**Low-profile brushless steering servo for 1/10 scale cars**

**Who and why**
- For club and competition drivers of on-road and drift cars.
- They want fast, precise steering in a shallow chassis, and a servo that survives wet tracks and kerbs.

**Performance**
- 1.62 N m at stall on 8.4 V; about 0.4 N m lasting
- 1,200 degrees a second, unloaded, on 8.4 V
- 180 degrees of travel
- Play at the horn: 1 degree at most
- Normal horn: the link pulls 20 mm from the shaft's axis
- A wheel jammed against a kerb must not burn it out

**Fit**
- Standard servo opening for a 41 × 20 mm body
- Four 4.5 mm mounting holes on 48 × 10 mm, open at the ends for rubber grommets
- Case no higher than 30 mm, raised parts included; 35 mm to the top of the shaft
- Standard 25-tooth output spline, 5.9 mm across, M3 horn screw; horn sockets are 4 mm deep
- 65 g at most, without lead and horn

**Electrical**
- 6.0 to 8.4 V from the receiver; standard pulse command
- Standard three-contact plug, 7.9 × 2.7 mm, 2.54 mm pitch
- The driver must be able to change a damaged lead without opening the case

**Environment**
- Splash water, dust and grit; no diving

**Volume and money**
- 3,000 a year
- Factory cost up to €55, for a shop price near €130
- Tooling for the whole product: €10,000 at most

**Who makes it**
- A small precision machining shop; standard components may be bought
- Its finest gear-cutting tool is module 0.3
- It cannot finish bores under 2 mm after hardening

# The design

Heights are from the underside of the case.

**What the steering link asks**

At stall the link pulls 1.62 N m / 0.02 m = 81 N. I take that pull near the top of the spline, at 31 mm. The output must turn at 200 rpm, so a small fast motor needs a large reduction in a body 20 mm wide.

**Fitting the motor and train under 30 mm**

1. **The motor stands upright at the end opposite the output.** It is a bought brushless motor, 16.8 mm across and 15 mm long, with Hall sensors. Laid down it would be 16.8 mm high instead of 15, and would need an angled first gear stage. Upright, all five axes are parallel. The motor hangs under a 1 mm roof whose top is at 21.3 mm; the gears run on that roof and on a deck at 15.8 mm.

2. **Four spur stages give 21/9 × 45/10 × 44/10 × 42/9 = 215.6.** The motor gives 45,500 rpm unloaded and 10 mN m at stall. With an assumed 5% lost to the drag of the gears and the shaft seal, that makes 45,500 × 0.95 × 6 / 215.6 = 1,203 degrees a second, and 0.010 × 215.6 × 0.75 = 1.62 N m at an assumed 75% efficiency. Three stages lose: with the same last stage, each of the other two needs a 61-tooth wheel, about 18.7 mm across at module 0.3. The cover is 18.3 mm wide inside.

3. **The wheels overlap in layers.** The second wheel runs 0.35 mm above the third, and the third 0.4 mm above the output wheel. The order of assembly follows from this.

**Teeth that survive a kerb**

4. **Module 0.3 for three stages, 0.4 for the last.** The last mesh carries 1.62 / 0.0084 = 193 N tangentially, the one before it about 56 N with friction. The three wheels and their pinions are 16MnCr5, case-hardened to 60 HRC. I estimate 1,860 MPa on the flanks of the third mesh at stall, which such a case should bear only briefly; this needs testing.

5. **Each compound gear is two pieces.** A hob cannot run out beside a larger wheel. So one end of the pinion's blank is turned down to a stub, the teeth are hobbed right through, and the wheel is pressed on 0.015 mm tight. Inner teeth in the wheel's bore take any torque above the press.

6. **The pins are held at both ends.** The pin of gear 3 is 1.48 mm thick where the load is. Standing free it would see about 880 N mm / 0.318 mm³ = 2,800 MPa at stall. With its top in the cover I estimate 1,200 MPa, which hardened 100Cr6 should bear. The servo must therefore never be loaded while open.

**Carrying the horn**

7. **The lower output bearing sits inside the output wheel.** It is 6 × 13 × 3.5 mm, on a boss of the deck. Below the wheel it would add 3.5 mm and lift the crown from 27 to 30.5 mm, over the limit. The upper one, 6 × 10 × 2.5 mm, sits in the top cover. Their centres are 6.55 mm apart:
   - upper: 81 × 12.95 / 6.55 = 160 N, plus 19 N from the teeth, so about 180 N of a static 215 N
   - lower: about 265 N of 440 N

8. **Wheel, shaft and spline are one piece of stainless 420**, hardened to 53 HRC, because the shaft comes out into the wet.

9. **A potentiometer reads the output.** A magnet with a chip would not wear, but the chip would need its own small board under the output. The cost target decides for the potentiometer. Its split shaft springs into a slot in the output gear, so no play is added there.

**Heat and water in one case**

10. **Three pieces of milled 6061-T6, black anodised.** Plastic would hold the motor's heat in. Castings would need three dies and still have to be machined at the seats, and the tooling budget also has to pay for two small moulds. The ears belong to the top cover, so the upper bearing's load goes straight to the car. Three vee grooves, 0.55 mm deep, add cooling surface.

11. **Rubber closes every joint.** Rings of 0.5 mm cord lie in both case joints and under the four screw heads, squeezed to 0.4 mm. An O-ring sits on the shaft above the upper bearing.

12. **The lead plugs into a closed cup** moulded round its three pins, so water in the plug stays outside the case. A rubber grommet seals its nose in the end wall. Two lugs between board and case keep plugging forces off the solder.

13. **One board, 0.8 mm thick, lies under the motor.** The motor's eight pins solder straight into it, so only the potentiometer needs wires: three, with a spare loop and a small plug. A 2 mm silicone pad, squeezed to 1.7 mm, carries heat to the bottom cover. The board limits the current by itself, to 6 A cold and 1.5 A at 130 °C.

**Making, at 3,000 a year**

- Case pieces: milled from both sides, the middle one also from the end for the lead's port.
- Pinions: turned, reamed, hobbed, hardened, ground. Bores cannot be corrected after hardening, so the pins are ground 0.02 to 0.03 mm under the bores and each gear is tried on its pin.
- Wheels: turned, broached, hobbed, hardened.
- Motor pinion: 42CrMo4 left at 30 HRC, so that the shaft's knurl bites.
- Pins: turned, hardened, ground.
- Output gear: turned, slotted, spline broached, teeth hobbed, hardened, seats ground, passivated.
- Socket: injection-moulded in PBT-GF30. Grommet: moulded nitrile. Pad: die-cut.
- Bought: motor, potentiometer, bearings, O-rings, screws, contacts, sensor connector.

**Assembly**

1. Press the three pins in to their collars, with an anvil behind the roof.
2. Press the pinion onto the motor; insert the motor from below and screw it to the roof.
3. Screw in the potentiometer.
4. Fit the grommet from inside, then push the socket's nose through it.
5. Plug in the sensor, screw the board on, solder the motor and socket pins.
6. Add the lower seal, and the bottom cover with its pad.
7. Set the potentiometer to mid-travel and lower the output gear, with its bearing, onto it.
8. Add gear 3, the upper bearing and the shaft seal, then gear 1 and gear 2.
9. Grease, add the upper seal and the top cover, and tighten four M2 × 18 screws from below.

For service, the same four screws free both covers and the gears lift out. Replacing the motor means taking the board off, which means unsoldering eleven pins: the motor's eight and the socket's three.

**Check against the brief**

- Stall torque: 1.62 N m calculated, for seconds only. The efficiency, the long pin and the teeth, above all those of the softer output wheel, are to be tested.
- Lasting 0.4 N m: to be tested for heat.
- Speed: 1,203 degrees a second calculated, 3 over the target, with the assumed 5% for drag; to be tested on real motors. A motor of 43,000 rpm would give 1,137, which is 63 short. For the same 10 mN m at stall the faster one takes about 5.5 × 45,500 / 43,000 = 5.8 A instead of 5.5 A, still under the board's 6 A.
- Travel: met, ±90 degrees on a 220 degree track. There is no mechanical stop, so the controller must halt the motor if the potentiometer's signal fails; its program isn't in the model yet.
- Play: estimated 0.6 degrees; to be tested.
- 20 mm horn: shown at stall only for a pull at 31 mm, square to the horn. The upper bearing has only about a fifth in hand, which a ball joint 3 mm higher would use up, so the buyer must give its height; crash loads are to be tested.
- Jammed wheel: to be tested. There is no fuse, and the thermistor sits on the board: how hot 8.4 × 5.8 = 49 W makes the winding before the current drops must be worked out first.
- Opening and mounting holes: met, 41 × 20 mm and 48 × 10 mm. The lead's plug stands out of one end and needs room there, still to be checked on the chassis.
- Height: met, 27 mm over the crown and 31.3 mm to the shaft's top.
- Spline and horn: met. A 4 mm socket clears the crown by 0.3 mm.
- Mass: not shown yet. 55 g is specified; my estimate for the closed servo runs up to 59 g of the 65 allowed. Add up the parts and weigh a first servo.
- Supply and command: to be tested with the finished board.
- Plug and lead change: met, the 8 × 2.8 mm mouth takes the plug from outside. The plug has no latch, and its contacts are not sealed. Both stay open: it needs a clip and a seal.
- Splash, dust and grit: to be tested.
- Cost and tooling: not costed. Milling, the potentiometer and bought components serve them, but quotes must show €55 and €10,000 before release.
- Shop limits: met for gears, none finer than module 0.3. The 1.5 mm bores are finished before hardening; the motor pinion's 1.2 mm bore is cut at 30 HRC, which the shop has to confirm.

design.py (build123d, millimetres) builds the pieces and their assembly, and ends with product, the parts list, where each made piece names the folder of its shop programs. Its other words: bodies: what moves as one, the first standing still; joins: how the copies of a body hold; joints: a tree, each at 0 in the pose drawn; couples: gears, screws, belts and cables; cables: drawn only; order: each copy with the way it comes from, and how far; show: about six seconds of the product at work; beside: lies by the product; yearly: how many are made in a year; spec: the ratings, loads, sizes and flows of such a product; drives: what moves each axis; tools: tool points with their payload. Part 1 of 2:

FILE: design.py
"""Low-profile brushless steering servo, 41 x 20 x 26, 25-tooth spline, 1.62 N m at 8.4 V.

 
It takes load, is splash-proof and holds its bottom cover only when it is closed."""
from collections import namedtuple
from math import acos, atan2, cos, degrees, dist, pi, radians, sin, tan

from build123d import *


CLOSED = False

# Outside of the case
LENGTH, WIDTH, HEIGHT, CORNER_R = 41, 20, 26, 1.8
EDGE = 0.15  # broken edges
WALL_BOTTOM, WALL_TOP = 3.85, 14.7  # the middle case between its two seal shoulders
LIP_BOTTOM, DECK = 2.6, 15.8  # the lips that locate the two covers end here
LIP_INSET, LIP_PLAY = 0.6, 0.04
SEAL_CORD, SEAL_GAP, SEAL_GRIP = 0.5, 0.4, 0.05  # the case seals hug the lips, and the covers squeeze them 20%
GROOVES, GROOVE_FIRST, GROOVE_PITCH, GROOVE_DEPTH = 3, 6.5, 2, 0.55  # 90 degree vees
SCREW_X, SCREW_Y, SCREW_HOLE = 18.2, 7.95, 2.2
RELIEF_X, RELIEF_Y, RELIEF_HEIGHT = 16.2, 5.65, 1.5  # corner reliefs for the screw heads
RELIEF_SIDE, RELIEF_R = 5.8, 2
SCREW_SEAL_BORE, SCREW_SEAL_CORD = 1.9, 0.5  # a ring under each head, squeezed 20%
GLAND_D, GLAND_DEPTH, GLAND_HOLE = 3.1, 0.4, 2.1  # the ring's crest lies 0.2 outside the hole

# Motor and tower
MOTOR_X, MOTOR_D, MOTOR_TOP = -10.5, 17, 20.3
MOTOR_LENGTH, MOTOR_PILOT_D, MOTOR_SHAFT_D = 15, 4, 1.2
MOTOR_PLAY, PILOT_PLAY = 0.2, 0.04  # the pilot alone centres the motor
KNURL_D = 1.28  # the straight knurl on the motor's shaft is drawn plain, at its crests
MOTOR_SCREW_R, MOTOR_SCREW_ANGLE = 5.9, 53
MOTOR_SCREW_HOLE, MOTOR_SCREW_SEAT_D, MOTOR_SCREW_SEAT = 1.7, 2.5, 0.6
TOWER_D, TOWER_WIDTH, ROOF = 18.5, 17.8, 21.3
WINDOW_X, WINDOW_R = -17.7, 9  # the scallop in the tower's outer end
SCALLOP_R = 3.5  # the scallop that clears the long pinion
PHASE_X, PHASE_PITCH, PHASE_PIN_D = -7.6, 5, 0.8  # the motor's terminals
HALL_X, HALL_PITCH, HALL_PIN_D = -16.3, 1.27, 0.45  # its Hall sensors' terminals

# Gear train: 21/9 x 45/10 x 44/10 x 42/9 = 216 to 1
Gear = namedtuple("Gear", "module teeth shift backlash pressure_angle", defaults=(0, 20))
BACKLASH = 0.02  # all of it is cut into the wheels
MOTOR_PINION = Gear(0.3, 9, 0.3)
WHEEL_1 = Gear(0.3, 21, -0.3, BACKLASH)
PINION_1 = Gear(0.3, 10, 0.4)
WHEEL_2 = Gear(0.3, 45, -0.4, BACKLASH)
PINION_2 = Gear(0.3, 10, 0.4)
WHEEL_3 = Gear(0.3, 44, -0.4, BACKLASH)
PINION_3 = Gear(0.4, 9, 0.35)
OUTPUT_WHEEL = Gear(0.4, 42, -0.35, BACKLASH)
OUTPUT_X, OUTPUT_TURN = 10.75, 4
GEAR_2_BEARING = 194.5  # direction from gear 3 to gear 2
PIN_BORE, PIN_PLAY = 1.5, 0.03  # the gears run greased on the pins; hardening and the wheel's press may take half of the play
BAND_PLAY, BAND_LENGTH = 0.02, 4.5  # the long pin fits closer below the reach of the wheel's press, which keeps the output's backlash small
SHORT_PIN_TOP, LONG_PIN_TOP, PIN_CHAMFER = 25.5, 25.1, 0.1
COLLAR_D, COLLAR_HEIGHT = 2.5, 0.3  # each pin is pressed in up to its collar, which also takes the gear's end thrust
FOOT_HOLE, FOOT_GRIP, SHORT_FOOT, LONG_FOOT = 2, 0.015, 0.95, 3
LONG_FOOT_REAMED, LONG_FOOT_DRILLED = 3.4, 3.9
THRUST_D, THRUST_HEIGHT, END_FLOAT = 2.4, 0.2, 0.1  # bosses round the pins in the top cover
MOTOR_PINION_Z, MOTOR_PINION_WIDTH, MOTOR_PINION_BORE = 21.5, 1.6, MOTOR_SHAFT_D
WHEEL_1_WIDTH, WHEEL_2_WIDTH, WHEEL_3_WIDTH = 1.45, 1.1, 1.5
PINION_1_LENGTH, PINION_2_LENGTH, PINION_3_LENGTH = 3.05, 2.95, 7
SMALL_STUB_D, LARGE_STUB_D = 3.2, 3.7  # each pinion's teeth are turned down to a stub that keys it into its wheel
STUB_GRIP, KEY_HEIGHT = 0.015, 0.15  # js5 in JS7: the press carries the working torque and the wheel's inner teeth take what is over it; a tighter one would close the pinion's bore
KEY_PLAY, KEY_R = 0.06, 0.05  # free flanks and round corners, so that the hard stub does not wedge the hard wheel open

# Output shaft: standard 25-tooth servo spline, 5.9 across, with an M3 thread
SPLINE_TEETH, SPLINE_D, SPLINE_DEPTH = 25, 5.9, 0.3  # 90 degree serrations
SPLINE_BOTTOM, SPLINE_TOP, SPLINE_LENGTH, SPLINE_CHAMFER = 26.75, 31.3, 4.45, 0.35
HORN_THREAD, HORN_THREAD_DEPTH, HORN_DRILL, HORN_DRILL_DEPTH = 3, 5.5, 2.5, 6.5  # depths
OUTPUT_WHEEL_BOTTOM, OUTPUT_WHEEL_TOP, TOOTH_CHAMFER, NECK_D, NECK_R = 16.1, 21.2, 0.2, 6.5, 0.5

# At stall, with a 20 mm horn, the upper bearing takes 180 N of its static 215 N, and the lower one 265 N of its 440 N
Bearing = namedtuple("Bearing", "bore d width inner_ring_d outer_ring_bore ball_d balls")
UPPER_BEARING = Bearing(6, 10, 2.5, 6.9, 8.9, 1.2, 10)  # MR106, open
LOWER_BEARING = Bearing(6, 13, 3.5, 8, 11, 2, 9)  # 618/6, open
JOURNAL_D, BEARING_SEAT_D = UPPER_BEARING.bore - 0.002, LOWER_BEARING.d  # h5 and JS6: push fits that leave the thin rings their clearance
BOSS_D, COVER_SEAT_D = LOWER_BEARING.bore - 0.02, UPPER_BEARING.d + 0.02  # the rings that stand still slide, with 0.01 of play once anodised
UPPER_BEARING_Z = 23.35
LOWER_BEARING_Z, BOSS_SHOULDER_D = 16.3, 7.2  # on a boss of the deck, inside the output wheel
BEARING_RELIEF_D, BEARING_RELIEF = 11.6, 0.3
SHAFT_SEAL_BORE, SHAFT_SEAL_CORD = 5.8, 0.8

# Potentiometer
POT_SIDE, POT_R, POT_TOP, POT_PLAY = 10, 2, 14.4, 0.3
POCKET_TOP = 14.6  # its ears seat it, and its bush centres it
POT_EAR_Y, POT_EAR_D, POT_EAR_THICK = 6.7, 2.8, 0.8
POT_BUSH_D, POT_BUSH_TOP = 4, 18.3
POT_SHAFT_D, POT_SHAFT_TOP, POT_FLATS = 3, 22.5, 2.2
POT_SLIT, POT_PRONG, POT_LAND, POT_NECK_FLATS = 0.6, 3.8, 0.9, 2  # the shaft's end is split into two springy prongs, which touch at their tips
POT_KEY_GRIP = 0.08  # each prong presses with 1 N: no turn is lost, and the gear goes on and off with 3 N
KEY_SLOT_LENGTH, KEY_SLOT_R, KEY_SLOT_DEPTH, KEY_LEAD_IN = 3.8, 0.8, 2.8, 0.4  # the slot for it in the output gear
SMALL_THREAD, SMALL_THREAD_DEPTH, SMALL_DRILL, SMALL_DRILL_DEPTH = 1.6, 3.3, 1.25, 4
SMALL_SCREW_LENGTH, SMALL_HEAD_D, SMALL_HEAD_HEIGHT = 3.5, 2.4, 0.5
CASE_SCREW_LENGTH, CASE_HEAD_D, CASE_HEAD_HEIGHT, CASE_SCREW_KEY = 18, 3.8, 1.3, 1.3

# Board and its room
CEILING, ROOM_END, ROOM_HALF, BAY_END, BAY_HALF, ROOM_R = 10.8, 12.5, 8.2, 17.5, 5.7, 1.6
BOARD_TOP, BOARD_THICK, BOARD_PLAY = 3.5, 0.8, 0.1
BOARD_END, BOARD_HALF, BOARD_TAB_END, BOARD_TAB_HALF = 16.3, 8.6, 19.2, 6.2
BOARD_SCREW_X, BOARD_SCREW_Y, BOARD_SCREW_LENGTH = 14, 7, 5  # through the board and the socket's lugs into the case
BOARD_THREAD_DEPTH, BOARD_DRILL_DEPTH = 4, 4.8
LEAD_STICKOUT, LEAD_PLAY = 0.6, 0.25
FLOOR, FLOOR_WALL = 1, 0.8  # the bottom cover's floor, and its wall round the reliefs
PAD_X, PAD_LENGTH, PAD_WIDTH, PAD_R, PAD_THICK = -0.3, 12, 14, 1, 2

# Lead socket for a standard three-contact servo plug, 7.9 x 2.7 at 2.54 pitch
# It is a closed cup, moulded round its pins, whose nose is sealed in the port: what gets into the plug stays outside the case
SOCKET_Z, SOCKET_BACK, SOCKET_SHOULDER, SOCKET_WIDTH, SOCKET_TOP, SOCKET_DRAFT = 7.3, 13, 17, 10.2, 9.85, 0.6
NOSE_WIDTH, NOSE_HEIGHT, NOSE_R, NOSE_LEAD_IN = 9.8, 4.6, 1, 0.2
LUG_SPAN, LUG_LENGTH, LUG_WIDTH, LUG_THICK, LUG_TRAVEL = 17.2, 6, 3.1, 1, 3.8  # the lugs slide along a step in the case as the nose goes in
PLUG_WIDTH, PLUG_HEIGHT, PLUG_DEPTH, PLUG_KEY = 8, 2.8, 5.5, 0.6
CONTACT_PITCH, CONTACT_SIDE, CONTACT_LENGTH, CONTACT_HOLE, SOCKET_LEG_X = 2.54, 0.64, 5, 1.1, 14.1
PORT_GAP, PORT_GRIP, NOSE_GRIP, GROMMET_LENGTH = 0.65, 0.05, 0.1, 2.4  # squeezed 19%, the grommet lengthens to fill the port
FLANGE_WIDTH, FLANGE_HEIGHT, GROMMET_R = 8, 6.9, 0.5
SENSOR_SOCKET_X, SENSOR_PITCH = 7.5, 1  # JST SH, three ways, side entry; its mouth
WIRE_D, LOOP_START, LOOP_END, LOOP_Y, LOOP_BOTTOM = 0.6, 1.9, 7.6, 6.2, 5.8  # spare length of the sensor's lead

# Top cover: standard servo mounting, four open 4.5 holes on 48 x 10
EARS_LENGTH, EAR_BOTTOM, EAR_THICK = 54.6, 16.8, 2.5
MOUNT_X, MOUNT_Y, MOUNT_HOLE, MOUNT_SLOT = 24, 5, 4.5, 2.6
TOP_CHAMFER, CROWN_D, CROWN_TOP = 0.7, 13, 27  # the spline stands 4.3 out, so a horn with a 4 deep socket clears the crown
GEAR_ROOM_HALF, GEAR_ROOM_START, GEAR_ROOM_END = 9.15, -19.4, 19.7
GEAR_ROOM_MOTOR_R, GEAR_ROOM_OUTPUT_R = 7.8, 9
BAY_CEILING, WHEEL_BAY_D, PINION_BAY_D = 24.95, 14.05, 6.8  # a wider bay would break into the long pin's seat
SEAL_BORE_D, SEAL_BORE_TOP, SHAFT_HOLE_D = 7.35, 26.7, 6.2
SEAL_LEAD_IN, SEAL_LEAD_ANGLE = 0.3, 30  # eases the greased O-ring into its bore
PIN_SEAT_D, PIN_SEAT_TOP = 1.52, 25.6  # 1.51 once anodised: the cover carries the pins' upper ends
CASE_THREAD, CASE_THREAD_DEPTH, CASE_DRILL, CASE_DRILL_DEPTH = 2, 4.5, 1.6, 5.7
COVER_ASIDE, SCREWS_ASIDE, SCREWS_ASIDE_PITCH = (-60, 0), (-47.8, 28), 4.1

DRILL_POINT = 0.3  # height of a 118 degree point, in diameters
UP = (Align.CENTER, Align.CENTER, Align.MIN)
DOWN = (Align.CENTER, Align.CENTER, Align.MAX)


def polar(radius, angle, about=(0, 0)):
    return about[0] + radius * cos(radians(angle)), about[1] + radius * sin(radians(angle))


def direction(start, end):
    return degrees(atan2(end[1] - start[1], end[0] - start[0]))


def tip_d(gear):
    return gear.module * (gear.teeth + 2 + 2 * gear.shift)


def centres(pinion, wheel):
    return pinion.module * (pinion.teeth + wheel.teeth) / 2


def meshed(pinion, at, wheel, wheel_at, wheel_turn):
    """The turn at which a pinion's gap faces its wheel's tooth."""
    line = direction(wheel_at, at)
    return line + 180 + (180 - (wheel_turn - line) * wheel.teeth) / pinion.teeth


# The five axes. Gear 1 stands where it meshes with both the motor and gear 2.
MOTOR_AT, OUTPUT_AT = (MOTOR_X, 0), (OUTPUT_X, 0)
GEAR_3_AT = (OUTPUT_X - centres(PINION_3, OUTPUT_WHEEL), 0)
GEAR_2_AT = polar(centres(PINION_2, WHEEL_3), GEAR_2_BEARING, GEAR_3_AT)
FIRST, SECOND, ACROSS = centres(MOTOR_PINION, WHEEL_1), centres(PINION_1, WHEEL_2), dist(MOTOR_AT, GEAR_2_AT)
GEAR_1_AT = polar(FIRST, direction(MOTOR_AT, GEAR_2_AT) + degrees(acos((FIRST**2 + ACROSS**2 - SECOND**2) / (2 * FIRST * ACROSS))), MOTOR_AT)
GEAR_3_TURN = meshed(PINION_3, GEAR_3_AT, OUTPUT_WHEEL, OUTPUT_AT, OUTPUT_TURN)
GEAR_2_TURN = meshed(PINION_2, GEAR_2_AT, WHEEL_3, GEAR_3_AT, GEAR_3_TURN)
GEAR_1_TURN = meshed(PINION_1, GEAR_1_AT, WHEEL_2, GEAR_2_AT, GEAR_2_TURN)
MOTOR_TURN = meshed(MOTOR_PINION, MOTOR_AT, WHEEL_1, GEAR_1_AT, GEAR_1_TURN)

# Places and levels that follow from the sizes
CASE_SCREWS = [(x, y) for x in (-SCREW_X, SCREW_X) for y in (-SCREW_Y, SCREW_Y)]
MOUNT_HOLES = [(x, y) for x in (-MOUNT_X, MOUNT_X) for y in (-MOUNT_Y, MOUNT_Y)]
MOTOR_SCREWS = [polar(MOTOR_SCREW_R, MOTOR_SCREW_ANGLE + turn, MOTOR_AT) for turn in (0, 180)]
POT_SCREWS = [(OUTPUT_X, y) for y in (-POT_EAR_Y, POT_EAR_Y)]
PHASE_PINS = [(PHASE_X, k * PHASE_PITCH) for k in (1, 0, -1)]
HALL_PINS = [(HALL_X, k * HALL_PITCH) for k in (2, 1, 0, -1, -2)]
BOARD_SCREWS = [(BOARD_SCREW_X, y) for y in (-BOARD_SCREW_Y, BOARD_SCREW_Y)]
SOCKET_LEGS = [(SOCKET_LEG_X, k * CONTACT_PITCH) for k in (1, 0, -1)]
GROOVE_LEVELS = [GROOVE_FIRST + k * GROOVE_PITCH for k in range(GROOVES)]
PIN_D, BAND_D, FOOT_D = PIN_BORE - PIN_PLAY, PIN_BORE - BAND_PLAY, FOOT_HOLE + FOOT_GRIP
SEAL_FLARE = SEAL_LEAD_IN * tan(radians(SEAL_LEAD_ANGLE))
ROOF_THRUST, DECK_THRUST = ROOF + COLLAR_HEIGHT, DECK + COLLAR_HEIGHT
GEAR_1_TOP, GEAR_2_TOP, GEAR_3_TOP = ROOF_THRUST + PINION_1_LENGTH, ROOF_THRUST + PINION_2_LENGTH, DECK_THRUST + PINION_3_LENGTH
GEAR_CEILING = GEAR_3_TOP + END_FLOAT
LOWER_BEARING_TOP, UPPER_BEARING_TOP = LOWER_BEARING_Z + LOWER_BEARING.width, UPPER_BEARING_Z + UPPER_BEARING.width
COVER_SEAT_TOP = UPPER_BEARING_TOP + END_FLOAT  # the case screws put no load on the bearings
POT_KEY_BOTTOM = LOWER_BEARING_TOP + BEARING_RELIEF
BOARD_BOTTOM, MOTOR_BOTTOM = BOARD_TOP - BOARD_THICK, MOTOR_TOP - MOTOR_LENGTH
BOTTOM_RIM, TOP_RIM = WALL_BOTTOM - SEAL_GAP, WALL_TOP + SEAL_GAP
PORT_PLANE = Plane((BAY_END, 0, SOCKET_Z), x_dir=(0, 1, 0), z_dir=(1, 0, 0))  # the inside of the end wall
END_WALL, FLANGE_THICK = LENGTH / 2 - BAY_END, BAY_END - SOCKET_SHOULDER
LUG_TOP, PLUG_FLOOR = BOARD_TOP + LUG_THICK, LENGTH / 2 - PLUG_DEPTH
SCREW_LEAN = degrees(atan2((CASE_HEAD_D - CASE_THREAD) / 2, CASE_SCREW_LENGTH))


# Outlines that several pieces share

def case_outline(inset=0):
    with BuildSketch() as outline:
        RectangleRounded(LENGTH - 2 * inset, WIDTH - 2 * inset, CORNER_R - inset)
    return outline.sketch


def tower_outline():
    with BuildSketch() as outline:
        with Locations(MOTOR_AT):
            Circle(TOWER_D / 2)
            Rectangle(TOWER_D, TOWER_WIDTH, mode=Mode.INTERSECT)
        with Locations((WINDOW_X - WINDOW_R, 0)):
            Circle(WINDOW_R, mode=Mode.SUBTRACT)
        with Locations(GEAR_3_AT):
            Circle(SCALLOP_R, mode=Mode.SUBTRACT)
    return outline.sketch


def stepped_outline(start, end, half, tab_end, tab_half):
    """A field with a narrower tab at its +x end, which passes between the case screws."""
    with BuildSketch() as outline:
        for reach, across in ((end, half), (tab_end, tab_half)):
            with Locations((start, 0)):
                Rectangle(reach - start, 2 * across, align=(Align.MIN, Align.CENTER))
        corners = [v for v in outline.vertices() if (round(v.X, 3), round(abs(v.Y), 3)) in ((round(end, 3), round(half, 3)), (round(tab_end, 3), round(tab_half, 3)))]
        fillet(corners, ROOM_R)
        fillet([v for v in outline.vertices() if dist((v.X, abs(v.Y)), (end, tab_half)) < 0.01], 0.6)
    return outline.sketch


def room_outline():
    return stepped_outline(MOTOR_X, ROOM_END, ROOM_HALF, BAY_END, BAY_HALF)


def board_outline(play=0):
    field = stepped_outline(MOTOR_X, BOARD_END + play, BOARD_HALF + play, BOARD_TAB_END + play, BOARD_TAB_HALF + play)
    with BuildSketch() as outline:
        add(field)
        with Locations(MOTOR_AT):
            Circle(BOARD_HALF + play)
    return outline.sketch


def pot_outline(play=0):
    with BuildSketch() as outline:
        with Locations(OUTPUT_AT):
            RectangleRounded(POT_SIDE + play, POT_SIDE + play, POT_R + play / 2)
    return outline.sketch


def relief_outline():
    with BuildSketch() as outline:
        with GridLocations(2 * RELIEF_X + RELIEF_SIDE, 2 * RELIEF_Y + RELIEF_SIDE, 2, 2):
            RectangleRounded(RELIEF_SIDE, RELIEF_SIDE, RELIEF_R)
    return outline.sketch


def floor_outline():
    with BuildSketch() as outline:
        RectangleRounded(2 * (RELIEF_X - FLOOR_WALL), 2 * BOARD_HALF, ROOM_R)
        RectangleRounded(2 * BOARD_TAB_END, 2 * (RELIEF_Y - FLOOR_WALL), ROOM_R)
    return outline.sketch


def gear_room_outline():
    with BuildSketch() as outline:
        with Locations((GEAR_ROOM_START, 0)):
            Rectangle(GEAR_ROOM_END - GEAR_ROOM_START, 2 * GEAR_ROOM_HALF, align=(Align.MIN, Align.CENTER))
        fillet(outline.vertices().group_by(Axis.X)[0], GEAR_ROOM_MOTOR_R)
        fillet(outline.vertices().group_by(Axis.X)[-1], GEAR_ROOM_OUTPUT_R)
    return outline.sketch


def ears_outline():
    with BuildSketch() as outline:
        RectangleRounded(EARS_LENGTH, WIDTH, CORNER_R)
    return outline.sketch


def half_tooth(gear, radius):
    """Half the angle that an involute tooth takes up at that radius, in degrees."""
    pressure, pitch_r = radians(gear.pressure_angle), gear.module * gear.teeth / 2
    thickness = gear.module * (pi / 2 + 2 * gear.shift * tan(pressure)) - gear.backlash
    roll = acos(min(1, pitch_r * cos(pressure) / radius))
    return degrees(thickness / (2 * pitch_r) + tan(pressure) - pressure - tan(roll) + roll)


def gear_outline(gear):
    """Involute teeth with round roots; the first tooth lies on +x."""
    tip, pitch = tip_d(gear) / 2, 360 / gear.teeth
    root = tip - 2.25 * gear.module
    base = gear.module * gear.teeth / 2 * cos(radians(gear.pressure_angle))
    foot = max(base, root + 0.2 * gear.module)
    flank = [(r, half_tooth(gear, r)) for r in (foot + (tip - foot) * k / 4 for k in range(5))]
    with BuildSketch() as outline:
        with BuildLine():
            for middle in (k * pitch for k in range(gear.teeth)):
                rising = [polar(r, middle - half) for r, half in flank]
                falling = [polar(r, middle + half) for r, half in reversed(flank)]
                Spline(*rising)
                ThreePointArc(rising[-1], polar(tip, middle), falling[0])
                Spline(*falling)
                ThreePointArc(falling[-1], polar(root, middle + pitch / 2), polar(foot, middle + pitch - flank[0][1]))
        make_face()
    return outline.sketch


def keyed_bore(pinion, stub_d):
    """A wheel's broached bore: it grips only the ground lands of the pinion's stub, and an inner tooth enters each gap."""
    teeth, land_r = gear_outline(pinion._replace(backlash=-KEY_PLAY)), (stub_d - STUB_GRIP) / 2
    with BuildSketch() as bore:
        add(teeth)
        with Locations(Rot(Z=180 / pinion.teeth)):
            Circle(land_r, mode=Mode.INTERSECT)
        Circle(land_r - KEY_HEIGHT)
        fillet([v for v in bore.vertices() if dist((v.X, v.Y), (0, 0)) > land_r - KEY_R], KEY_R)
    return bore.sketch


def nose_outline(grow=0):
    with BuildSketch() as outline:
        RectangleRounded(NOSE_WIDTH + 2 * grow, NOSE_HEIGHT + 2 * grow, NOSE_R + grow)
    return outline.sketch


def mouth_outline():
    """Its two cut corners key the plug."""
    with BuildSketch() as outline:
        Rectangle(PLUG_WIDTH, PLUG_HEIGHT)
        chamfer(outline.vertices().group_by(Axis.Y)[-1], PLUG_KEY)
    return outline.sketch


def lug_way_outline():
    with BuildSketch() as outline:
        with Locations((BOARD_SCREW_X - LUG_TRAVEL / 2, 0)):
            RectangleRounded(LUG_WIDTH + LUG_TRAVEL + 2 * BOARD_PLAY, LUG_SPAN + 2 * BOARD_PLAY, ROOM_R)
    return outline.sketch


def key_slot_outline():
    with BuildSketch() as outline:
        RectangleRounded(KEY_SLOT_LENGTH, POT_FLATS - POT_KEY_GRIP, KEY_SLOT_R)
    return outline.sketch


def drilled(d, depth, thread=0, thread_depth=0):
    """What a drill and a tap take out of a blind hole that starts at z = 0 and goes up."""
    with BuildPart() as hole:
        Cylinder(d / 2, depth, align=UP)
        with Locations((0, 0, depth)):
            Cone(d / 2, 0, DRILL_POINT * d, align=UP)
        if thread:
            Cylinder(thread / 2, thread_depth, align=UP)
    return hole.part


def level(outline, z):
    return Pos(Z=z) * outline


def rim(part, z):
    """The outer edges of the faces that lie at that height."""
    faces = part.faces().filter_by(Plane.XY).filter_by_position(Axis.Z, z - 0.001, z + 0.001)
    return [edge for face in faces for edge in face.outer_wire().edges()]


# The case

def make_middle_case():
    wall, lip, tower, room, recess, pot = case_outline(), case_outline(LIP_INSET), tower_outline(), room_outline(), board_outline(BOARD_PLAY), pot_outline(POT_PLAY)
    port, lug_way, foot_hole = nose_outline(PORT_GAP), lug_way_outline(), drilled(FOOT_HOLE - 0.1, LONG_FOOT_DRILLED, FOOT_HOLE, LONG_FOOT_REAMED)
    pot_thread = drilled(SMALL_DRILL, SMALL_DRILL_DEPTH, SMALL_THREAD, SMALL_THREAD_DEPTH)
    board_thread = drilled(SMALL_DRILL, BOARD_DRILL_DEPTH, SMALL_THREAD, BOARD_THREAD_DEPTH)
    with BuildPart() as case:
        extrude(level(wall, WALL_BOTTOM), WALL_TOP - WALL_BOTTOM)
        extrude(level(lip, LIP_BOTTOM), DECK - LIP_BOTTOM)
        chamfer([edge for z in (LIP_BOTTOM, WALL_BOTTOM, WALL_TOP, DECK) for edge in rim(case, z)], EDGE)
        # Cooling grooves
        for z in GROOVE_LEVELS:
            with BuildSketch(Plane.YZ) as groove:
                with Locations((WIDTH / 2 + GROOVE_DEPTH, z)):
                    RegularPolygon(2 * GROOVE_DEPTH, 4)
            sweep(groove.sketch, level(wall, z).wire(), mode=Mode.SUBTRACT)
        # Motor tower, and the lower bearing's boss
        extrude(level(tower, DECK), ROOF - DECK)
        with Locations((*OUTPUT_AT, DECK)):
            Cylinder(BOSS_SHOULDER_D / 2, LOWER_BEARING_Z - DECK, align=UP)
            Cylinder(BOSS_D / 2, LOWER_BEARING_TOP - DECK, align=UP)
        chamfer(rim(case, LOWER_BEARING_TOP), 2 * EDGE)
        # Rooms from below: board, the socket's lugs, electronics, potentiometer, motor
        extrude(level(recess, LIP_BOTTOM), BOARD_TOP - LIP_BOTTOM, mode=Mode.SUBTRACT)
        extrude(level(lug_way, BOARD_TOP), LUG_THICK, mode=Mode.SUBTRACT)
        extrude(level(room, BOARD_TOP), CEILING - BOARD_TOP, mode=Mode.SUBTRACT)
        extrude(level(pot, CEILING), POCKET_TOP - CEILING, mode=Mode.SUBTRACT)
        with Locations((*MOTOR_AT, BOARD_TOP)):
            Cylinder(MOTOR_D / 2, MOTOR_TOP - BOARD_TOP, align=UP, mode=Mode.SUBTRACT)
        with Locations(*[(*place, CEILING) for place in POT_SCREWS]):
            add(pot_thread, mode=Mode.SUBTRACT)
        with Locations(*[(*place, LUG_TOP) for place in BOARD_SCREWS]):
            add(board_thread, mode=Mode.SUBTRACT)
        # Holes
        with Locations(*CASE_SCREWS):
            Hole(SCREW_HOLE / 2)
        with Locations(MOTOR_AT):
            Hole(MOTOR_PILOT_D / 2)
        with Locations(OUTPUT_AT):
            Hole(POT_BUSH_D / 2)
        with Locations(*[(*place, ROOF) for place in MOTOR_SCREWS]):
            CounterBoreHole(MOTOR_SCREW_HOLE / 2, MOTOR_SCREW_SEAT_D / 2, MOTOR_SCREW_SEAT, ROOF - MOTOR_TOP)
        with Locations(GEAR_1_AT, GEAR_2_AT):
            Hole(FOOT_HOLE / 2)
        with Locations(Location((*GEAR_3_AT, DECK), (180, 0, 0))):
            add(foot_hole, mode=Mode.SUBTRACT)
        # Port for the lead socket
        extrude(PORT_PLANE * port, END_WALL, both=True, mode=Mode.SUBTRACT)
    return case.part


def make_bottom_cover():
    wall, rebate, floor, reliefs = case_outline(), case_outline(LIP_INSET - LIP_PLAY), floor_outline(), relief_outline()
    with BuildPart() as cover:
        extrude(wall, BOTTOM_RIM)
        chamfer(rim(cover, BOTTOM_RIM), EDGE)
        extrude(reliefs, RELIEF_HEIGHT, mode=Mode.SUBTRACT)
        chamfer(rim(cover, 0), EDGE)
        extrude(level(rebate, LIP_BOTTOM), BOTTOM_RIM - LIP_BOTTOM, mode=Mode.SUBTRACT)
        extrude(level(floor, FLOOR), LIP_BOTTOM - FLOOR, mode=Mode.SUBTRACT)
        with Locations(*CASE_SCREWS):
            Hole(GLAND_HOLE / 2)
            Cylinder(GLAND_D / 2, RELIEF_HEIGHT + GLAND_DEPTH, align=UP, mode=Mode.SUBTRACT)
    return cover.part


def make_top_cover():
    wall, rebate, ears, room = case_outline(), case_outline(LIP_INSET - LIP_PLAY), ears_outline(), gear_room_outline()
    thread = drilled(CASE_DRILL, CASE_DRILL_DEPTH, CASE_THREAD, CASE_THREAD_DEPTH)
    with BuildPart() as cover:
        extrude(level(wall, TOP_RIM), HEIGHT - TOP_RIM)
        chamfer(rim(cover, HEIGHT), TOP_CHAMFER)
        chamfer(rim(cover, TOP_RIM), EDGE)
        extrude(level(ears, EAR_BOTTOM), EAR_THICK)
        with Locations(*MOUNT_HOLES):
            Hole(MOUNT_HOLE / 2)
        with BuildSketch(Plane.XY.offset(EAR_BOTTOM)):
            with GridLocations(EARS_LENGTH, 2 * MOUNT_Y, 2, 2):
                Rectangle(EARS_LENGTH - 2 * MOUNT_X, MOUNT_SLOT)
        extrude(amount=EAR_THICK, mode=Mode.SUBTRACT)
        with Locations((*OUTPUT_AT, HEIGHT)):
            Cylinder(CROWN_D / 2, CROWN_TOP - HEIGHT, align=UP)
        chamfer(rim(cover, CROWN_TOP), TOP_CHAMFER)
        # Rebate for the deck's lip, and the room of the gears
        extrude(level(rebate, TOP_RIM), DECK - TOP_RIM, mode=Mode.SUBTRACT)
        extrude(level(room, DECK), GEAR_CEILING - DECK, mode=Mode.SUBTRACT)
        # Over each gear a bay, with a boss that takes its end thrust
        for place, bay, ceiling, top in ((GEAR_3_AT, WHEEL_BAY_D, GEAR_CEILING + THRUST_HEIGHT, GEAR_3_TOP), (GEAR_2_AT, WHEEL_BAY_D, BAY_CEILING, GEAR_2_TOP), (GEAR_1_AT, PINION_BAY_D, BAY_CEILING, GEAR_1_TOP)):
            with Locations((*place, ceiling)):
                Cylinder(bay / 2, ceiling - GEAR_CEILING, align=DOWN, mode=Mode.SUBTRACT)
                Cylinder(THRUST_D / 2, ceiling - top - END_FLOAT, align=DOWN)
        # Seats of the three pins, the upper bearing and the shaft seal
        with Locations(*[(*place, PIN_SEAT_TOP) for place in (GEAR_1_AT, GEAR_2_AT, GEAR_3_AT)]):
            Cylinder(PIN_SEAT_D / 2, PIN_SEAT_TOP - DECK, align=DOWN, mode=Mode.SUBTRACT)
        with Locations((*OUTPUT_AT, GEAR_CEILING)):
            for d, top in ((COVER_SEAT_D, COVER_SEAT_TOP), (SEAL_BORE_D, SEAL_BORE_TOP), (SHAFT_HOLE_D, CROWN_TOP)):
                Cylinder(d / 2, top - GEAR_CEILING, align=UP, mode=Mode.SUBTRACT)
            Cone(COVER_SEAT_D / 2 + 2 * EDGE, COVER_SEAT_D / 2, 2 * EDGE, align=UP, mode=Mode.SUBTRACT)
        with Locations((*OUTPUT_AT, COVER_SEAT_TOP)):
            Cone(SEAL_BORE_D / 2 + SEAL_FLARE, SEAL_BORE_D / 2, SEAL_LEAD_IN, align=UP, mode=Mode.SUBTRACT)
        with Locations(*[(*place, DECK) for place in CASE_SCREWS]):
            add(thread, mode=Mode.SUBTRACT)
    return cover.part


# The gears

def make_motor_pinion():
    teeth = gear_outline(MOTOR_PINION)
    with BuildPart() as pinion:
        extrude(teeth, MOTOR_PINION_WIDTH)
        Hole(MOTOR_PINION_BORE / 2)
    return pinion.part


def stub_pinion(gear, length, stub_d, stub_from, stub_length):
    """A pinion whose teeth are turned down at one end, where it is pressed into its wheel."""
    teeth = gear_outline(gear)
    with BuildPart() as pinion:
        extrude(teeth, length)
        with BuildSketch(Plane.XY.offset(stub_from)):
            Circle(tip_d(gear))
            Circle(stub_d / 2, mode=Mode.SUBTRACT)
        extrude(amount=stub_length, mode=Mode.SUBTRACT)
        Hole(PIN_BORE / 2)
    return pinion.part


def keyed_wheel(gear, width, pinion, stub_d):
    teeth, bore = gear_outline(gear), keyed_bore(pinion, stub_d)
    with BuildPart() as wheel:
        extrude(teeth, width)
        extrude(bore, width, mode=Mode.SUBTRACT)
    return wheel.part


def make_pinion_1():
    return stub_pinion(PINION_1, PINION_1_LENGTH, SMALL_STUB_D, 0, WHEEL_1_WIDTH)


def make_pinion_2():
    return stub_pinion(PINION_2, PINION_2_LENGTH, SMALL_STUB_D, PINION_2_LENGTH - WHEEL_2_WIDTH, WHEEL_2_WIDTH)


def make_pinion_3():
    return stub_pinion(PINION_3, PINION_3_LENGTH, LARGE_STUB_D, PINION_3_LENGTH - WHEEL_3_WIDTH, WHEEL_3_WIDTH)


def make_wheel_1():
    return keyed_wheel(WHEEL_1, WHEEL_1_WIDTH, PINION_1, SMALL_STUB_D)


def make_wheel_2():
    return keyed_wheel(WHEEL_2, WHEEL_2_WIDTH, PINION_2, SMALL_STUB_D)


def make_wheel_3():
    return keyed_wheel(WHEEL_3, WHEEL_3_WIDTH, PINION_3, LARGE_STUB_D)


def collar_pin(foot, length, band=0):
    """A gear's pin; z = 0 is the underside of its collar."""
    with BuildPart() as pin:
        Cylinder(FOOT_D / 2, foot, align=DOWN)
        Cylinder(COLLAR_D / 2, COLLAR_HEIGHT, align=UP)
        Cylinder(PIN_D / 2, length, align=UP)
        if band:
            Cylinder(BAND_D / 2, COLLAR_HEIGHT + band, align=UP)
        chamfer(rim(pin, -foot) + rim(pin, length), PIN_CHAMFER)
    return pin.part


def make_short_pin():
    return collar_pin(SHORT_FOOT, SHORT_PIN_TOP - ROOF)


def make_long_pin():
    return collar_pin(LONG_FOOT, LONG_PIN_TOP - DECK, BAND_LENGTH)


def make_output_gear():
    """Wheel, shaft and spline in one piece; heights are the servo's."""
    teeth, slot = gear_outline(OUTPUT_WHEEL), key_slot_outline()
    horn_thread = drilled(HORN_DRILL, HORN_DRILL_DEPTH, HORN_THREAD, HORN_THREAD_DEPTH)
    wheel_r, spline_r = tip_d(OUTPUT_WHEEL) / 2, SPLINE_D / 2
    with BuildPart() as output:
        extrude(level(teeth, OUTPUT_WHEEL_BOTTOM), OUTPUT_WHEEL_TOP - OUTPUT_WHEEL_BOTTOM)
        with Locations((0, 0, OUTPUT_WHEEL_TOP)):
            Cylinder(NECK_D / 2, UPPER_BEARING_Z - OUTPUT_WHEEL_TOP, align=UP)
            Cylinder(JOURNAL_D / 2, SPLINE_BOTTOM - OUTPUT_WHEEL_TOP, align=UP)
            Cylinder(spline_r, SPLINE_TOP - OUTPUT_WHEEL_TOP, align=UP)
        fillet([edge for edge in output.edges().filter_by(GeomType.CIRCLE) if abs(edge.radius - NECK_D / 2) < 0.001 and edge.center().Z < UPPER_BEARING_Z - 1], NECK_R)
        with BuildSketch(Plane.XY.offset(SPLINE_TOP - SPLINE_LENGTH)):
            with PolarLocations(spline_r, SPLINE_TEETH):
                RegularPolygon(SPLINE_DEPTH, 4)
        extrude(amount=SPLINE_LENGTH, mode=Mode.SUBTRACT)
        # Chamfers on the spline's end and on both ends of the teeth
        with BuildSketch(Plane.XZ):
            for r, z, size in ((spline_r, SPLINE_TOP, SPLINE_CHAMFER), (wheel_r, OUTPUT_WHEEL_TOP, TOOTH_CHAMFER), (wheel_r, OUTPUT_WHEEL_BOTTOM, TOOTH_CHAMFER)):
                with Locations((r + size, z)):
                    RegularPolygon(2 * size, 4)
        revolve(axis=Axis.Z, mode=Mode.SUBTRACT)
        with Locations(Location((0, 0, SPLINE_TOP), (180, 0, 0))):
            add(horn_thread, mode=Mode.SUBTRACT)
            Cone(HORN_THREAD / 2 + EDGE, HORN_THREAD / 2, EDGE, align=UP, mode=Mode.SUBTRACT)
        # Seat of the lower bearing, and the slot for the potentiometer's shaft
        with Locations((0, 0, OUTPUT_WHEEL_BOTTOM)):
            Cylinder(BEARING_SEAT_D / 2, LOWER_BEARING_TOP - OUTPUT_WHEEL_BOTTOM, align=UP, mode=Mode.SUBTRACT)
            Cylinder(BEARING_RELIEF_D / 2, POT_KEY_BOTTOM - OUTPUT_WHEEL_BOTTOM, align=UP, mode=Mode.SUBTRACT)
            Cone(BEARING_SEAT_D / 2 + 2 * EDGE, BEARING_SEAT_D / 2, 2 * EDGE, align=UP, mode=Mode.SUBTRACT)
        extrude(level(slot, POT_KEY_BOTTOM), KEY_SLOT_DEPTH, mode=Mode.SUBTRACT)
        relief = output.faces().filter_by(Plane.XY).filter_by_position(Axis.Z, POT_KEY_BOTTOM - 0.001, POT_KEY_BOTTOM + 0.001)[0]
        chamfer(relief.inner_wires()[0].edges(), KEY_LEAD_IN)
    return output.part


# Board, pad, lead socket and grommet

def make_control_board():
    outline = board_outline()
    with BuildPart() as board:
        extrude(outline, BOARD_THICK)
        for places, d in ((PHASE_PINS, PHASE_PIN_D + LEAD_PLAY), (HALL_PINS, HALL_PIN_D + LEAD_PLAY), (SOCKET_LEGS, CONTACT_HOLE), (BOARD_SCREWS, MOTOR_SCREW_HOLE)):
            with Locations(*places):
                Hole(d / 2)
    return board.part


def make_thermal_pad():
    with BuildPart() as pad:
        with BuildSketch():
            RectangleRounded(PAD_LENGTH, PAD_WIDTH, PAD_R)
        extrude(amount=PAD_THICK)
    return pad.part


def make_lead_socket():
    """Its lugs lie between board and case, so that the plug's push and pull go into the case."""
    nose, mouth, pin = nose_outline(), mouth_outline(), make_socket_pin()
    shoulder, face = PORT_PLANE.offset(-FLANGE_THICK), PORT_PLANE.offset(END_WALL)
    with BuildPart() as socket:
        with BuildSketch(Plane.XY.offset(LUG_TOP)) as foot:
            with Locations(((SOCKET_BACK + SOCKET_SHOULDER) / 2, 0)):
                Rectangle(SOCKET_SHOULDER - SOCKET_BACK, SOCKET_WIDTH)
        extrude(foot.sketch, SOCKET_TOP - LUG_TOP, taper=SOCKET_DRAFT)
        extrude(foot.sketch, -LUG_THICK)
        with BuildSketch(Plane.XY.offset(BOARD_TOP)):
            with Locations((BOARD_SCREW_X, 0)):
                with GridLocations(0, LUG_SPAN - LUG_LENGTH, 1, 2):
                    SlotOverall(LUG_LENGTH, LUG_WIDTH, rotation=90)
        extrude(amount=LUG_THICK)
        lug_tops = socket.faces().filter_by(Plane.XY).filter_by_position(Axis.Z, LUG_TOP - 0.001, LUG_TOP + 0.001)
        fillet([edge for edge in lug_tops.edges().filter_by(Axis.X) if abs(edge.center().Y) < SOCKET_WIDTH / 2 + 0.01], 2 * EDGE)
        with Locations(*BOARD_SCREWS):
            Hole(MOTOR_SCREW_HOLE / 2)
        # Nose and mouth, each with its lead-in
        extrude(shoulder.offset(-FLANGE_THICK) * nose, END_WALL + 2 * FLANGE_THICK, taper=SOCKET_DRAFT)
        extrude(face.offset(-PLUG_DEPTH) * mouth, PLUG_DEPTH, taper=-SOCKET_DRAFT, mode=Mode.SUBTRACT)
        chamfer(socket.faces().sort_by(Axis.X)[-1].edges(), NOSE_LEAD_IN)
        with Locations(*SOCKET_LEGS):
            add(pin, mode=Mode.SUBTRACT)
    return socket.part


def make_port_grommet():
    """Seals between the port and the socket's nose. Its flange is caught between the wall and the socket's shoulder."""
    sleeve, bore = nose_outline(PORT_GAP + PORT_GRIP), nose_outline(-NOSE_GRIP)
    with BuildPart() as grommet:
        extrude(sleeve, GROMMET_LENGTH)
        chamfer(rim(grommet, GROMMET_LENGTH), 2 * EDGE)
        with BuildSketch():
            RectangleRounded(FLANGE_WIDTH, FLANGE_HEIGHT, GROMMET_R)
        extrude(amount=-FLANGE_THICK)
        extrude(bore, GROMMET_LENGTH, both=True, mode=Mode.SUBTRACT)
    return grommet.part


# Bought parts

ROTOR_D, ROTOR_BOTTOM, ROTOR_TOP, AIR_GAP = 7, 7, 16, 0.2
WIPER_D, WIPER_Z, WIPER_THICK = 8, 12, 1.2
RUNNING_PLAY = 0.04


def make_motor_stator():
    with BuildPart() as stator:
        with Locations((*MOTOR_AT, MOTOR_BOTTOM)):
            Cylinder((MOTOR_D - MOTOR_PLAY) / 2, MOTOR_LENGTH, align=UP)
        chamfer(stator.edges().filter_by(GeomType.CIRCLE), 2 * EDGE)
        with Locations((*MOTOR_AT, MOTOR_TOP)):
            Cylinder((MOTOR_PILOT_D - PILOT_PLAY) / 2, 0.8, align=UP)
        with Locations((*MOTOR_AT, ROTOR_BOTTOM - END_FLOAT)):
            Cylinder(ROTOR_D / 2 + AIR_GAP, ROTOR_TOP - ROTOR_BOTTOM + 2 * END_FLOAT, align=UP, mode=Mode.SUBTRACT)
        with Locations(MOTOR_AT):
            Hole((MOTOR_SHAFT_D + RUNNING_PLAY) / 2)
        with Locations(*[(*place, MOTOR_TOP) for place in MOTOR_SCREWS]):
            Cylinder(SMALL_THREAD / 2, SMALL_DRILL_DEPTH, align=DOWN, mode=Mode.SUBTRACT)
        for pins, d in ((PHASE_PINS, PHASE_PIN_D), (HALL_PINS, HALL_PIN_D)):
            with Locations(*[(*place, MOTOR_BOTTOM) for place in pins]):
                Cylinder(d / 2, MOTOR_BOTTOM - BOARD_BOTTOM + LEAD_STICKOUT, align=DOWN)
    return stator.part


def make_motor_rotor():
    with BuildPart() as rotor:
        with Locations((0, 0, MOTOR_BOTTOM)):
            Cylinder(MOTOR_SHAFT_D / 2, MOTOR_PINION_Z - MOTOR_BOTTOM, align=UP)
        with Locations((0, 0, MOTOR_PINION_Z)):
            Cylinder(KNURL_D / 2, MOTOR_PINION_WIDTH, align=UP)
        chamfer(rim(rotor, MOTOR_PINION_Z + MOTOR_PINION_WIDTH), EDGE)
        with Locations((0, 0, ROTOR_BOTTOM)):
            Cylinder(ROTOR_D / 2, ROTOR_TOP - ROTOR_BOTTOM, align=UP)
    return rotor.part


def make_pot_body():
    outline = pot_outline()
    with BuildPart() as pot:
        extrude(level(outline, CEILING - POT_EAR_THICK), POT_TOP - CEILING + POT_EAR_THICK)
        with BuildSketch(Plane.XY.offset(CEILING)):
            with Locations(OUTPUT_AT):
                SlotCenterToCenter(2 * POT_EAR_Y, POT_EAR_D, rotation=90)
            with Locations(*POT_SCREWS):
                Circle(MOTOR_SCREW_HOLE / 2, mode=Mode.SUBTRACT)
        extrude(amount=-POT_EAR_THICK)
        with Locations((*OUTPUT_AT, POT_TOP)):
            Cylinder((POT_BUSH_D - RUNNING_PLAY) / 2, POT_BUSH_TOP - POT_TOP, align=UP)
        chamfer(rim(pot, POT_BUSH_TOP), EDGE)
        with Locations((*OUTPUT_AT, WIPER_Z - END_FLOAT)):
            Cylinder(WIPER_D / 2 + AIR_GAP, WIPER_THICK + 2 * END_FLOAT, align=UP, mode=Mode.SUBTRACT)
            Cylinder((POT_SHAFT_D + RUNNING_PLAY) / 2, POT_BUSH_TOP, align=UP, mode=Mode.SUBTRACT)
        with Locations((OUTPUT_X - POT_SIDE / 2, 0, CEILING - POT_EAR_THICK)):
            with GridLocations(0, 2 * SENSOR_PITCH, 1, 3):
                Box(2, 1, 0.8, align=DOWN)  # terminals
    return pot.part


def make_pot_shaft():
    with BuildPart() as shaft:
        with Locations((0, 0, WIPER_Z)):
            Cylinder(WIPER_D / 2, WIPER_THICK, align=UP)
            Cylinder(POT_SHAFT_D / 2, POT_SHAFT_TOP - POT_PRONG - WIPER_Z, align=UP)
        with BuildSketch(Plane.XY.offset(POT_SHAFT_TOP)):
            Circle(POT_SHAFT_D / 2)
            Rectangle(2 * POT_SHAFT_D, POT_FLATS, mode=Mode.INTERSECT)
        extrude(amount=-POT_PRONG)
        chamfer(rim(shaft, POT_SHAFT_TOP), 2 * EDGE)
        with BuildSketch(Plane.XY.offset(POT_SHAFT_TOP - POT_LAND)):
            Circle(POT_SHAFT_D)
            Rectangle(2 * POT_SHAFT_D, POT_NECK_FLATS, mode=Mode.SUBTRACT)
        extrude(amount=POT_LAND - POT_PRONG, mode=Mode.SUBTRACT)
        with Locations((0, 0, POT_SHAFT_TOP)):
            Box(2 * POT_SHAFT_D, POT_SLIT, POT_PRONG, align=DOWN, mode=Mode.SUBTRACT)
    return shaft.part


def inner_ring(bearing):
    """The balls and their crown cage are drawn as one with this ring"""
    race_r, ball_d = (bearing.inner_ring_d + bearing.outer_ring_bore) / 4, bearing.ball_d
    with BuildPart() as ring:
        Cylinder(bearing.inner_ring_d / 2, bearing.width, align=UP)
        with Locations((0, 0, bearing.width / 2)):
            with PolarLocations(race_r, bearing.balls):
                Sphere(ball_d / 2, rotation=(0, 90, 0))
        with BuildSketch(Plane.XY.offset(bearing.width / 2 + ball_d / 3)):
            Circle(race_r + ball_d / 6)
            Circle(race_r - ball_d / 6, mode=Mode.SUBTRACT)
        extrude(amount=ball_d / 2)
        Hole(bearing.bore / 2)
    return ring.part


def outer_ring(bearing):
    with BuildPart() as ring:
        Cylinder(bearing.d / 2, bearing.width, align=UP)
        chamfer(ring.edges().filter_by(GeomType.CIRCLE), EDGE)
        Hole(bearing.outer_ring_bore / 2)
        with Locations((0, 0, bearing.width / 2)):
            Torus((bearing.inner_ring_d + bearing.outer_ring_bore) / 4, (bearing.ball_d + RUNNING_PLAY) / 2, mode=Mode.SUBTRACT)
    return ring.part


def make_inner_ring():
    return inner_ring(UPPER_BEARING)


def make_outer_ring():
    return outer_ring(UPPER_BEARING)


def make_lower_inner_ring():
    return inner_ring(LOWER_BEARING)


def make_lower_outer_ring():
    return outer_ring(LOWER_BEARING)


def make_shaft_seal():
    with BuildPart() as seal:
        Torus((SHAFT_SEAL_BORE + SHAFT_SEAL_CORD) / 2, SHAFT_SEAL_CORD / 2)
    return seal.part


def make_screw_seal():
    with BuildPart() as seal:
        Torus((SCREW_SEAL_BORE + SCREW_SEAL_CORD) / 2, SCREW_SEAL_CORD / 2)
    return seal.part


def make_case_seal():
    """An O-ring as it lies stretched round a lip."""
    path = case_outline(LIP_INSET + SEAL_GRIP - SEAL_CORD / 2).wire()
    with BuildPart() as seal:
        with BuildSketch(Plane(path @ 0, z_dir=path % 0)):
            Circle(SEAL_CORD / 2)
        sweep(path=path)
    return seal.part


def pan_screw(thread, length, head_d, head_height):
    with BuildPart() as screw:
        Cylinder(head_d / 2, head_height, align=UP)
        fillet(rim(screw, head_height), head_height / 2)
        Cylinder(thread / 2, length, align=DOWN)
        chamfer(rim(screw, -length), thread / 8)
        with Locations((0, 0, head_height)):
            for turn in (0, 90):
                Box(0.6 * head_d, thread / 5, 0.7 * head_height, rotation=(0, 0, turn), align=DOWN, mode=Mode.SUBTRACT)
    return screw.part


def make_case_screw():
    with BuildPart() as screw:
        Cylinder(CASE_HEAD_D / 2, CASE_HEAD_HEIGHT, align=UP)
        Cylinder(CASE_THREAD / 2, CASE_SCREW_LENGTH, align=DOWN)
        chamfer(rim(screw, CASE_HEAD_HEIGHT) + rim(screw, -CASE_SCREW_LENGTH), CASE_THREAD / 8)
        with BuildSketch(Plane.XY.offset(CASE_HEAD_HEIGHT)):
            RegularPolygon(CASE_SCREW_KEY / 2, 6, major_radius=False)
        extrude(amount=-0.7 * CASE_HEAD_HEIGHT, mode=Mode.SUBTRACT)
    return screw.part


def make_small_screw():
    return pan_screw(SMALL_THREAD, SMALL_SCREW_LENGTH, SMALL_HEAD_D, SMALL_HEAD_HEIGHT)


def make_board_screw():
    return pan_screw(SMALL_THREAD, BOARD_SCREW_LENGTH, SMALL_HEAD_D, SMALL_HEAD_HEIGHT)


def make_socket_pin():
    """A right-angle header pin; its leg stands on the z axis, and heights are the servo's."""
    half, tip, end = CONTACT_SIDE / 2, PLUG_FLOOR + CONTACT_LENGTH - SOCKET_LEG_X, BOARD_BOTTOM - LEAD_STICKOUT
    with BuildPart() as pin:
        with BuildSketch(Plane.XZ):
            Polygon((-half, end), (half, end), (half, SOCKET_Z - half), (tip, SOCKET_Z - half), (tip, SOCKET_Z + half), (-half, SOCKET_Z + half), align=None)
        extrude(amount=half, both=True)
        chamfer(pin.faces().sort_by(Axis.X)[-1].edges(), EDGE)
    return pin.part


FROM_MOUTH = (Align.MIN, Align.CENTER, Align.MIN)


def make_sensor_socket():  # JST SM03B-SRSS-TB
    with BuildPart() as socket:
        Box(4.25, 5, 2.9, align=FROM_MOUTH)
        with Locations((0, 0, 0.5)):
            Box(3, 4, 1.9, align=FROM_MOUTH, mode=Mode.SUBTRACT)
    return socket.part


def make_sensor_plug():  # JST SHR-03V-S
    with BuildPart() as plug:
        with Locations((0, 0, 0.5)):
            Box(3, 4.04, 1.9, align=FROM_MOUTH)  # a friction fit in its socket
        with Locations((-2, 0, 0.1)):
            Box(2, 4, 2.8, align=FROM_MOUTH)
    return plug.part


def at(place, z=0, turn=0):
    return Location((*place, z), (0, 0, turn))


def head_down(place, z):
    return Location((*place, z), (180, 0, 0))

if __name__ == "__main__":
    cover_place = Location() if CLOSED else at(COVER_ASIDE, -TOP_RIM, 90)
    screws_aside = [Pos(k * SCREWS_ASIDE_PITCH, 0) * Location((*SCREWS_ASIDE, CASE_HEAD_D / 2), (SCREW_LEAN - 90, 0, 0)) for k in range(4)]
    screw_places = [head_down(place, RELIEF_HEIGHT) for place in CASE_SCREWS] if CLOSED else screws_aside
    short_pin, socket_pin, board_screw = make_short_pin(), make_socket_pin(), make_board_screw()
    case_seal, screw_seal, case_screw, small_screw = make_case_seal(), make_screw_seal(), make_case_screw(), make_small_screw()
    assembly = Compound(children=[
        Location() * make_bottom_cover(),  # Bottom cover-1
        Location() * make_middle_case(),  # Middle case-1
        cover_place * make_top_cover(),  # Top cover-1
        *[place * case_screw for place in screw_places],  # Case screw
        *[place * Pos(Z=-GLAND_DEPTH / 2) * screw_seal for place in screw_places],  # Screw seal
        Pos(Z=WALL_BOTTOM - SEAL_GAP / 2) * case_seal,  # Case seal-1
        Pos(Z=WALL_TOP + SEAL_GAP / 2) * case_seal,  # Case seal-2
        Location() * make_motor_stator(),  # Motor stator-1
        at(MOTOR_AT) * make_motor_rotor(),  # Motor rotor-1
        at(MOTOR_AT, MOTOR_PINION_Z, MOTOR_TURN) * make_motor_pinion(),  # Motor pinion-1
        *[at(place, ROOF - MOTOR_SCREW_SEAT) * small_screw for place in MOTOR_SCREWS],  # Motor screw
        *[at(place, ROOF) * short_pin for place in (GEAR_1_AT, GEAR_2_AT)],  # Short pin
        at(GEAR_3_AT, DECK) * make_long_pin(),  # Long pin-1
        at(GEAR_1_AT, ROOF_THRUST, GEAR_1_TURN) * make_pinion_1(),  # First pinion-1
        at(GEAR_1_AT, ROOF_THRUST, GEAR_1_TURN) * make_wheel_1(),  # First wheel-1
        at(GEAR_2_AT, ROOF_THRUST, GEAR_2_TURN) * make_pinion_2(),  # Second pinion-1
        at(GEAR_2_AT, GEAR_2_TOP - WHEEL_2_WIDTH, GEAR_2_TURN) * make_wheel_2(),  # Second wheel-1
        at(GEAR_3_AT, DECK_THRUST, GEAR_3_TURN) * make_pinion_3(),  # Third pinion-1
        at(GEAR_3_AT, GEAR_3_TOP - WHEEL_3_WIDTH, GEAR_3_TURN) * make_wheel_3(),  # Third wheel-1
        at(OUTPUT_AT, 0, OUTPUT_TURN) * make_output_gear(),  # Output gear-1
        at(OUTPUT_AT, UPPER_BEARING_Z) * make_inner_ring(),  # Bearing inner ring-1
        at(OUTPUT_AT, UPPER_BEARING_Z) * make_outer_ring(),  # Bearing outer ring-1
        at(OUTPUT_AT, LOWER_BEARING_Z) * make_lower_inner_ring(),  # Lower bearing inner ring-1
        at(OUTPUT_AT, LOWER_BEARING_Z) * make_lower_outer_ring(),  # Lower bearing outer ring-1
        at(OUTPUT_AT, UPPER_BEARING_TOP + SHAFT_SEAL_CORD / 2) * make_shaft_seal(),  # Shaft seal-1
        Location() * make_pot_body(),  # Potentiometer body-1
        at(OUTPUT_AT, 0, OUTPUT_TURN) * make_pot_shaft(),  # Potentiometer shaft-1
        *[head_down(place, CEILING - POT_EAR_THICK) * small_screw for place in POT_SCREWS],  # Potentiometer screw
        Pos(Z=BOARD_BOTTOM) * make_control_board(),  # Control board-1
        *[head_down(place, BOARD_BOTTOM) * board_screw for place in BOARD_SCREWS],  # Board screw
        Location() * make_lead_socket(),  # Lead socket-1
        *[at(place) * socket_pin for place in SOCKET_LEGS],  # Socket pin
        Pos(SENSOR_SOCKET_X, 0, BOARD_TOP) * make_sensor_socket(),  # Sensor socket-1
        Pos(SENSOR_SOCKET_X, 0, BOARD_TOP) * make_sensor_plug(),  # Sensor plug-1
        Pos(PAD_X, 0, FLOOR) * make_thermal_pad(),  # Thermal pad-1
        PORT_PLANE.location * make_port_grommet(),  # Port grommet-1
    ])


def made(folder, material, finish):
    return {"folder": folder, "material": material, "finish": finish}


def male(d, pitch, length):
    return [{"male": True, "d": d, "pitch": pitch, "from": [0, 0, 0], "to": [0, 0, -length]}]


def female(d, pitch, places, start, end):
    return [{"male": False, "d": d, "pitch": pitch, "from": [*place, start], "to": [*place, end]} for place in places]


def spindle(name, body, place, z, **more):
    return {"name": name, "type": "hinge", "on": "case", "moves": body, "at": [*place, z], "axis": [0, 0, 1], **more}


def stage(follows, drive, pinion, wheel, between):
    return {"follows": follows, "drive": drive, "ratio": -wheel.teeth / pinion.teeth, "between": between}


def above(*copies, travel=15):
    return {"put": list(copies), "from": [0, 0, 1], "travel": travel}


def below(*copies, travel=25):
    return {"put": list(copies), "from": [0, 0, -1], "travel": travel}


def sensor_wire(way, colour):
    """From a terminal of the potentiometer to its contact in the plug, by a loop that lets the board come out."""
    top, plug_x, outward = CEILING - POT_EAR_THICK - 0.4, SENSOR_SOCKET_X - 2, (1 - way) * (WIRE_D + 0.1)
    near_x, far_y, bend_y = LOOP_START - outward, LOOP_Y + outward, LOOP_Y - (plug_x - LOOP_START)
    points = [
        ([OUTPUT_X - POT_SIDE / 2 - 1, 2 * way * SENSOR_PITCH, top], [-1, 0, 0]),
        ([near_x, bend_y + 0.4, top], [0, 1, 0]),
        ([plug_x, far_y, top], [1, 0, 0]),
        ([LOOP_END, far_y, (top + LOOP_BOTTOM) / 2], [0, 0, -1]),
        ([plug_x, far_y, LOOP_BOTTOM], [-1, 0, 0]),
        ([near_x, bend_y, LOOP_BOTTOM], [0, -1, 0]),
        ([plug_x, way * SENSOR_PITCH, BOARD_TOP + 1.5], [1, 0, 0]),
    ]
    return {"d": WIRE_D, "finish": colour, "through": [["case", point, heading] for point, heading in points]}


MOTOR = "brushless motor 16.8 x 15 with Hall sensors and knurled shaft, 8.4 V, 45500 rpm unloaded, stall 10 mN m at 5.8 A"
POTENTIOMETER = "servo potentiometer 5k, 10 x 10, 220 deg track, no end stops, split and flatted 3 mm shaft, with lead"
UPPER_TYPE, LOWER_TYPE = "ball bearing MR106, 6 x 10 x 2.5, open", "ball bearing 618/6, 6 x 13 x 3.5, open"
SMALL_SCREW = {"bought": "pan head precision screw JCIS 10-70 M1.6x3.5, with locking patch", "material": "steel", "finish": "blackened steel", "threads": male(SMALL_THREAD, 0.35, SMALL_SCREW_LENGTH)}
ANODISED, BRIGHT_STEEL = "black anodised", "#d8d8d6 steel"
# At stall the flanks bear 1100 MPa in the second mesh and 1860 MPa in the third; a 60 HRC case bears 1500 for good and 2400 for a short time.
GEAR_STEEL = "case-hardening steel 16MnCr5"
SOCKET_PINS = [f"Socket pin-{k}" for k in range(1, 4)]
SEALED_SCREWS = {f"screw {k}": (f"Case screw-{k}", f"Screw seal-{k}") for k in range(1, 5)}
SCREW_TIP = [0, 0, 1] if CLOSED else [0, *polar(-1, SCREW_LEAN)]

product = {
    "name": "Low-profile brushless servo",
    "yearly": 3000,
    "pieces": {
        "Middle case": {**made("middle_case", "aluminium 6061-T6", ANODISED), "threads": [
            *female(SMALL_THREAD, 0.35, POT_SCREWS, CEILING, CEILING + SMALL_THREAD_DEPTH),
            *female(SMALL_THREAD, 0.35, BOARD_SCREWS, LUG_TOP, LUG_TOP + BOARD_THREAD_DEPTH)]},
        "Bottom cover": made("bottom_cover", "aluminium 6061-T6", ANODISED),
        "Top cover": {**made("top_cover", "aluminium 6061-T6", ANODISED), "threads": female(CASE_THREAD, 0.4, CASE_SCREWS, DECK, DECK + CASE_THREAD_DEPTH)},
        "Motor pinion": made("motor_pinion", "alloy steel 42CrMo4", BRIGHT_STEEL),
        "First pinion": made("first_pinion", GEAR_STEEL, BRIGHT_STEEL),
        "Second pinion": made("second_pinion", GEAR_STEEL, BRIGHT_STEEL),
        "Third pinion": made("third_pinion", GEAR_STEEL, BRIGHT_STEEL),
        "First wheel": made("first_wheel", GEAR_STEEL, BRIGHT_STEEL),
        "Second wheel": made("second_wheel", GEAR_STEEL, BRIGHT_STEEL),
        "Third wheel": made("third_wheel", GEAR_STEEL, BRIGHT_STEEL),
        "Short pin": made("short_pin", "bearing steel 100Cr6", BRIGHT_STEEL),
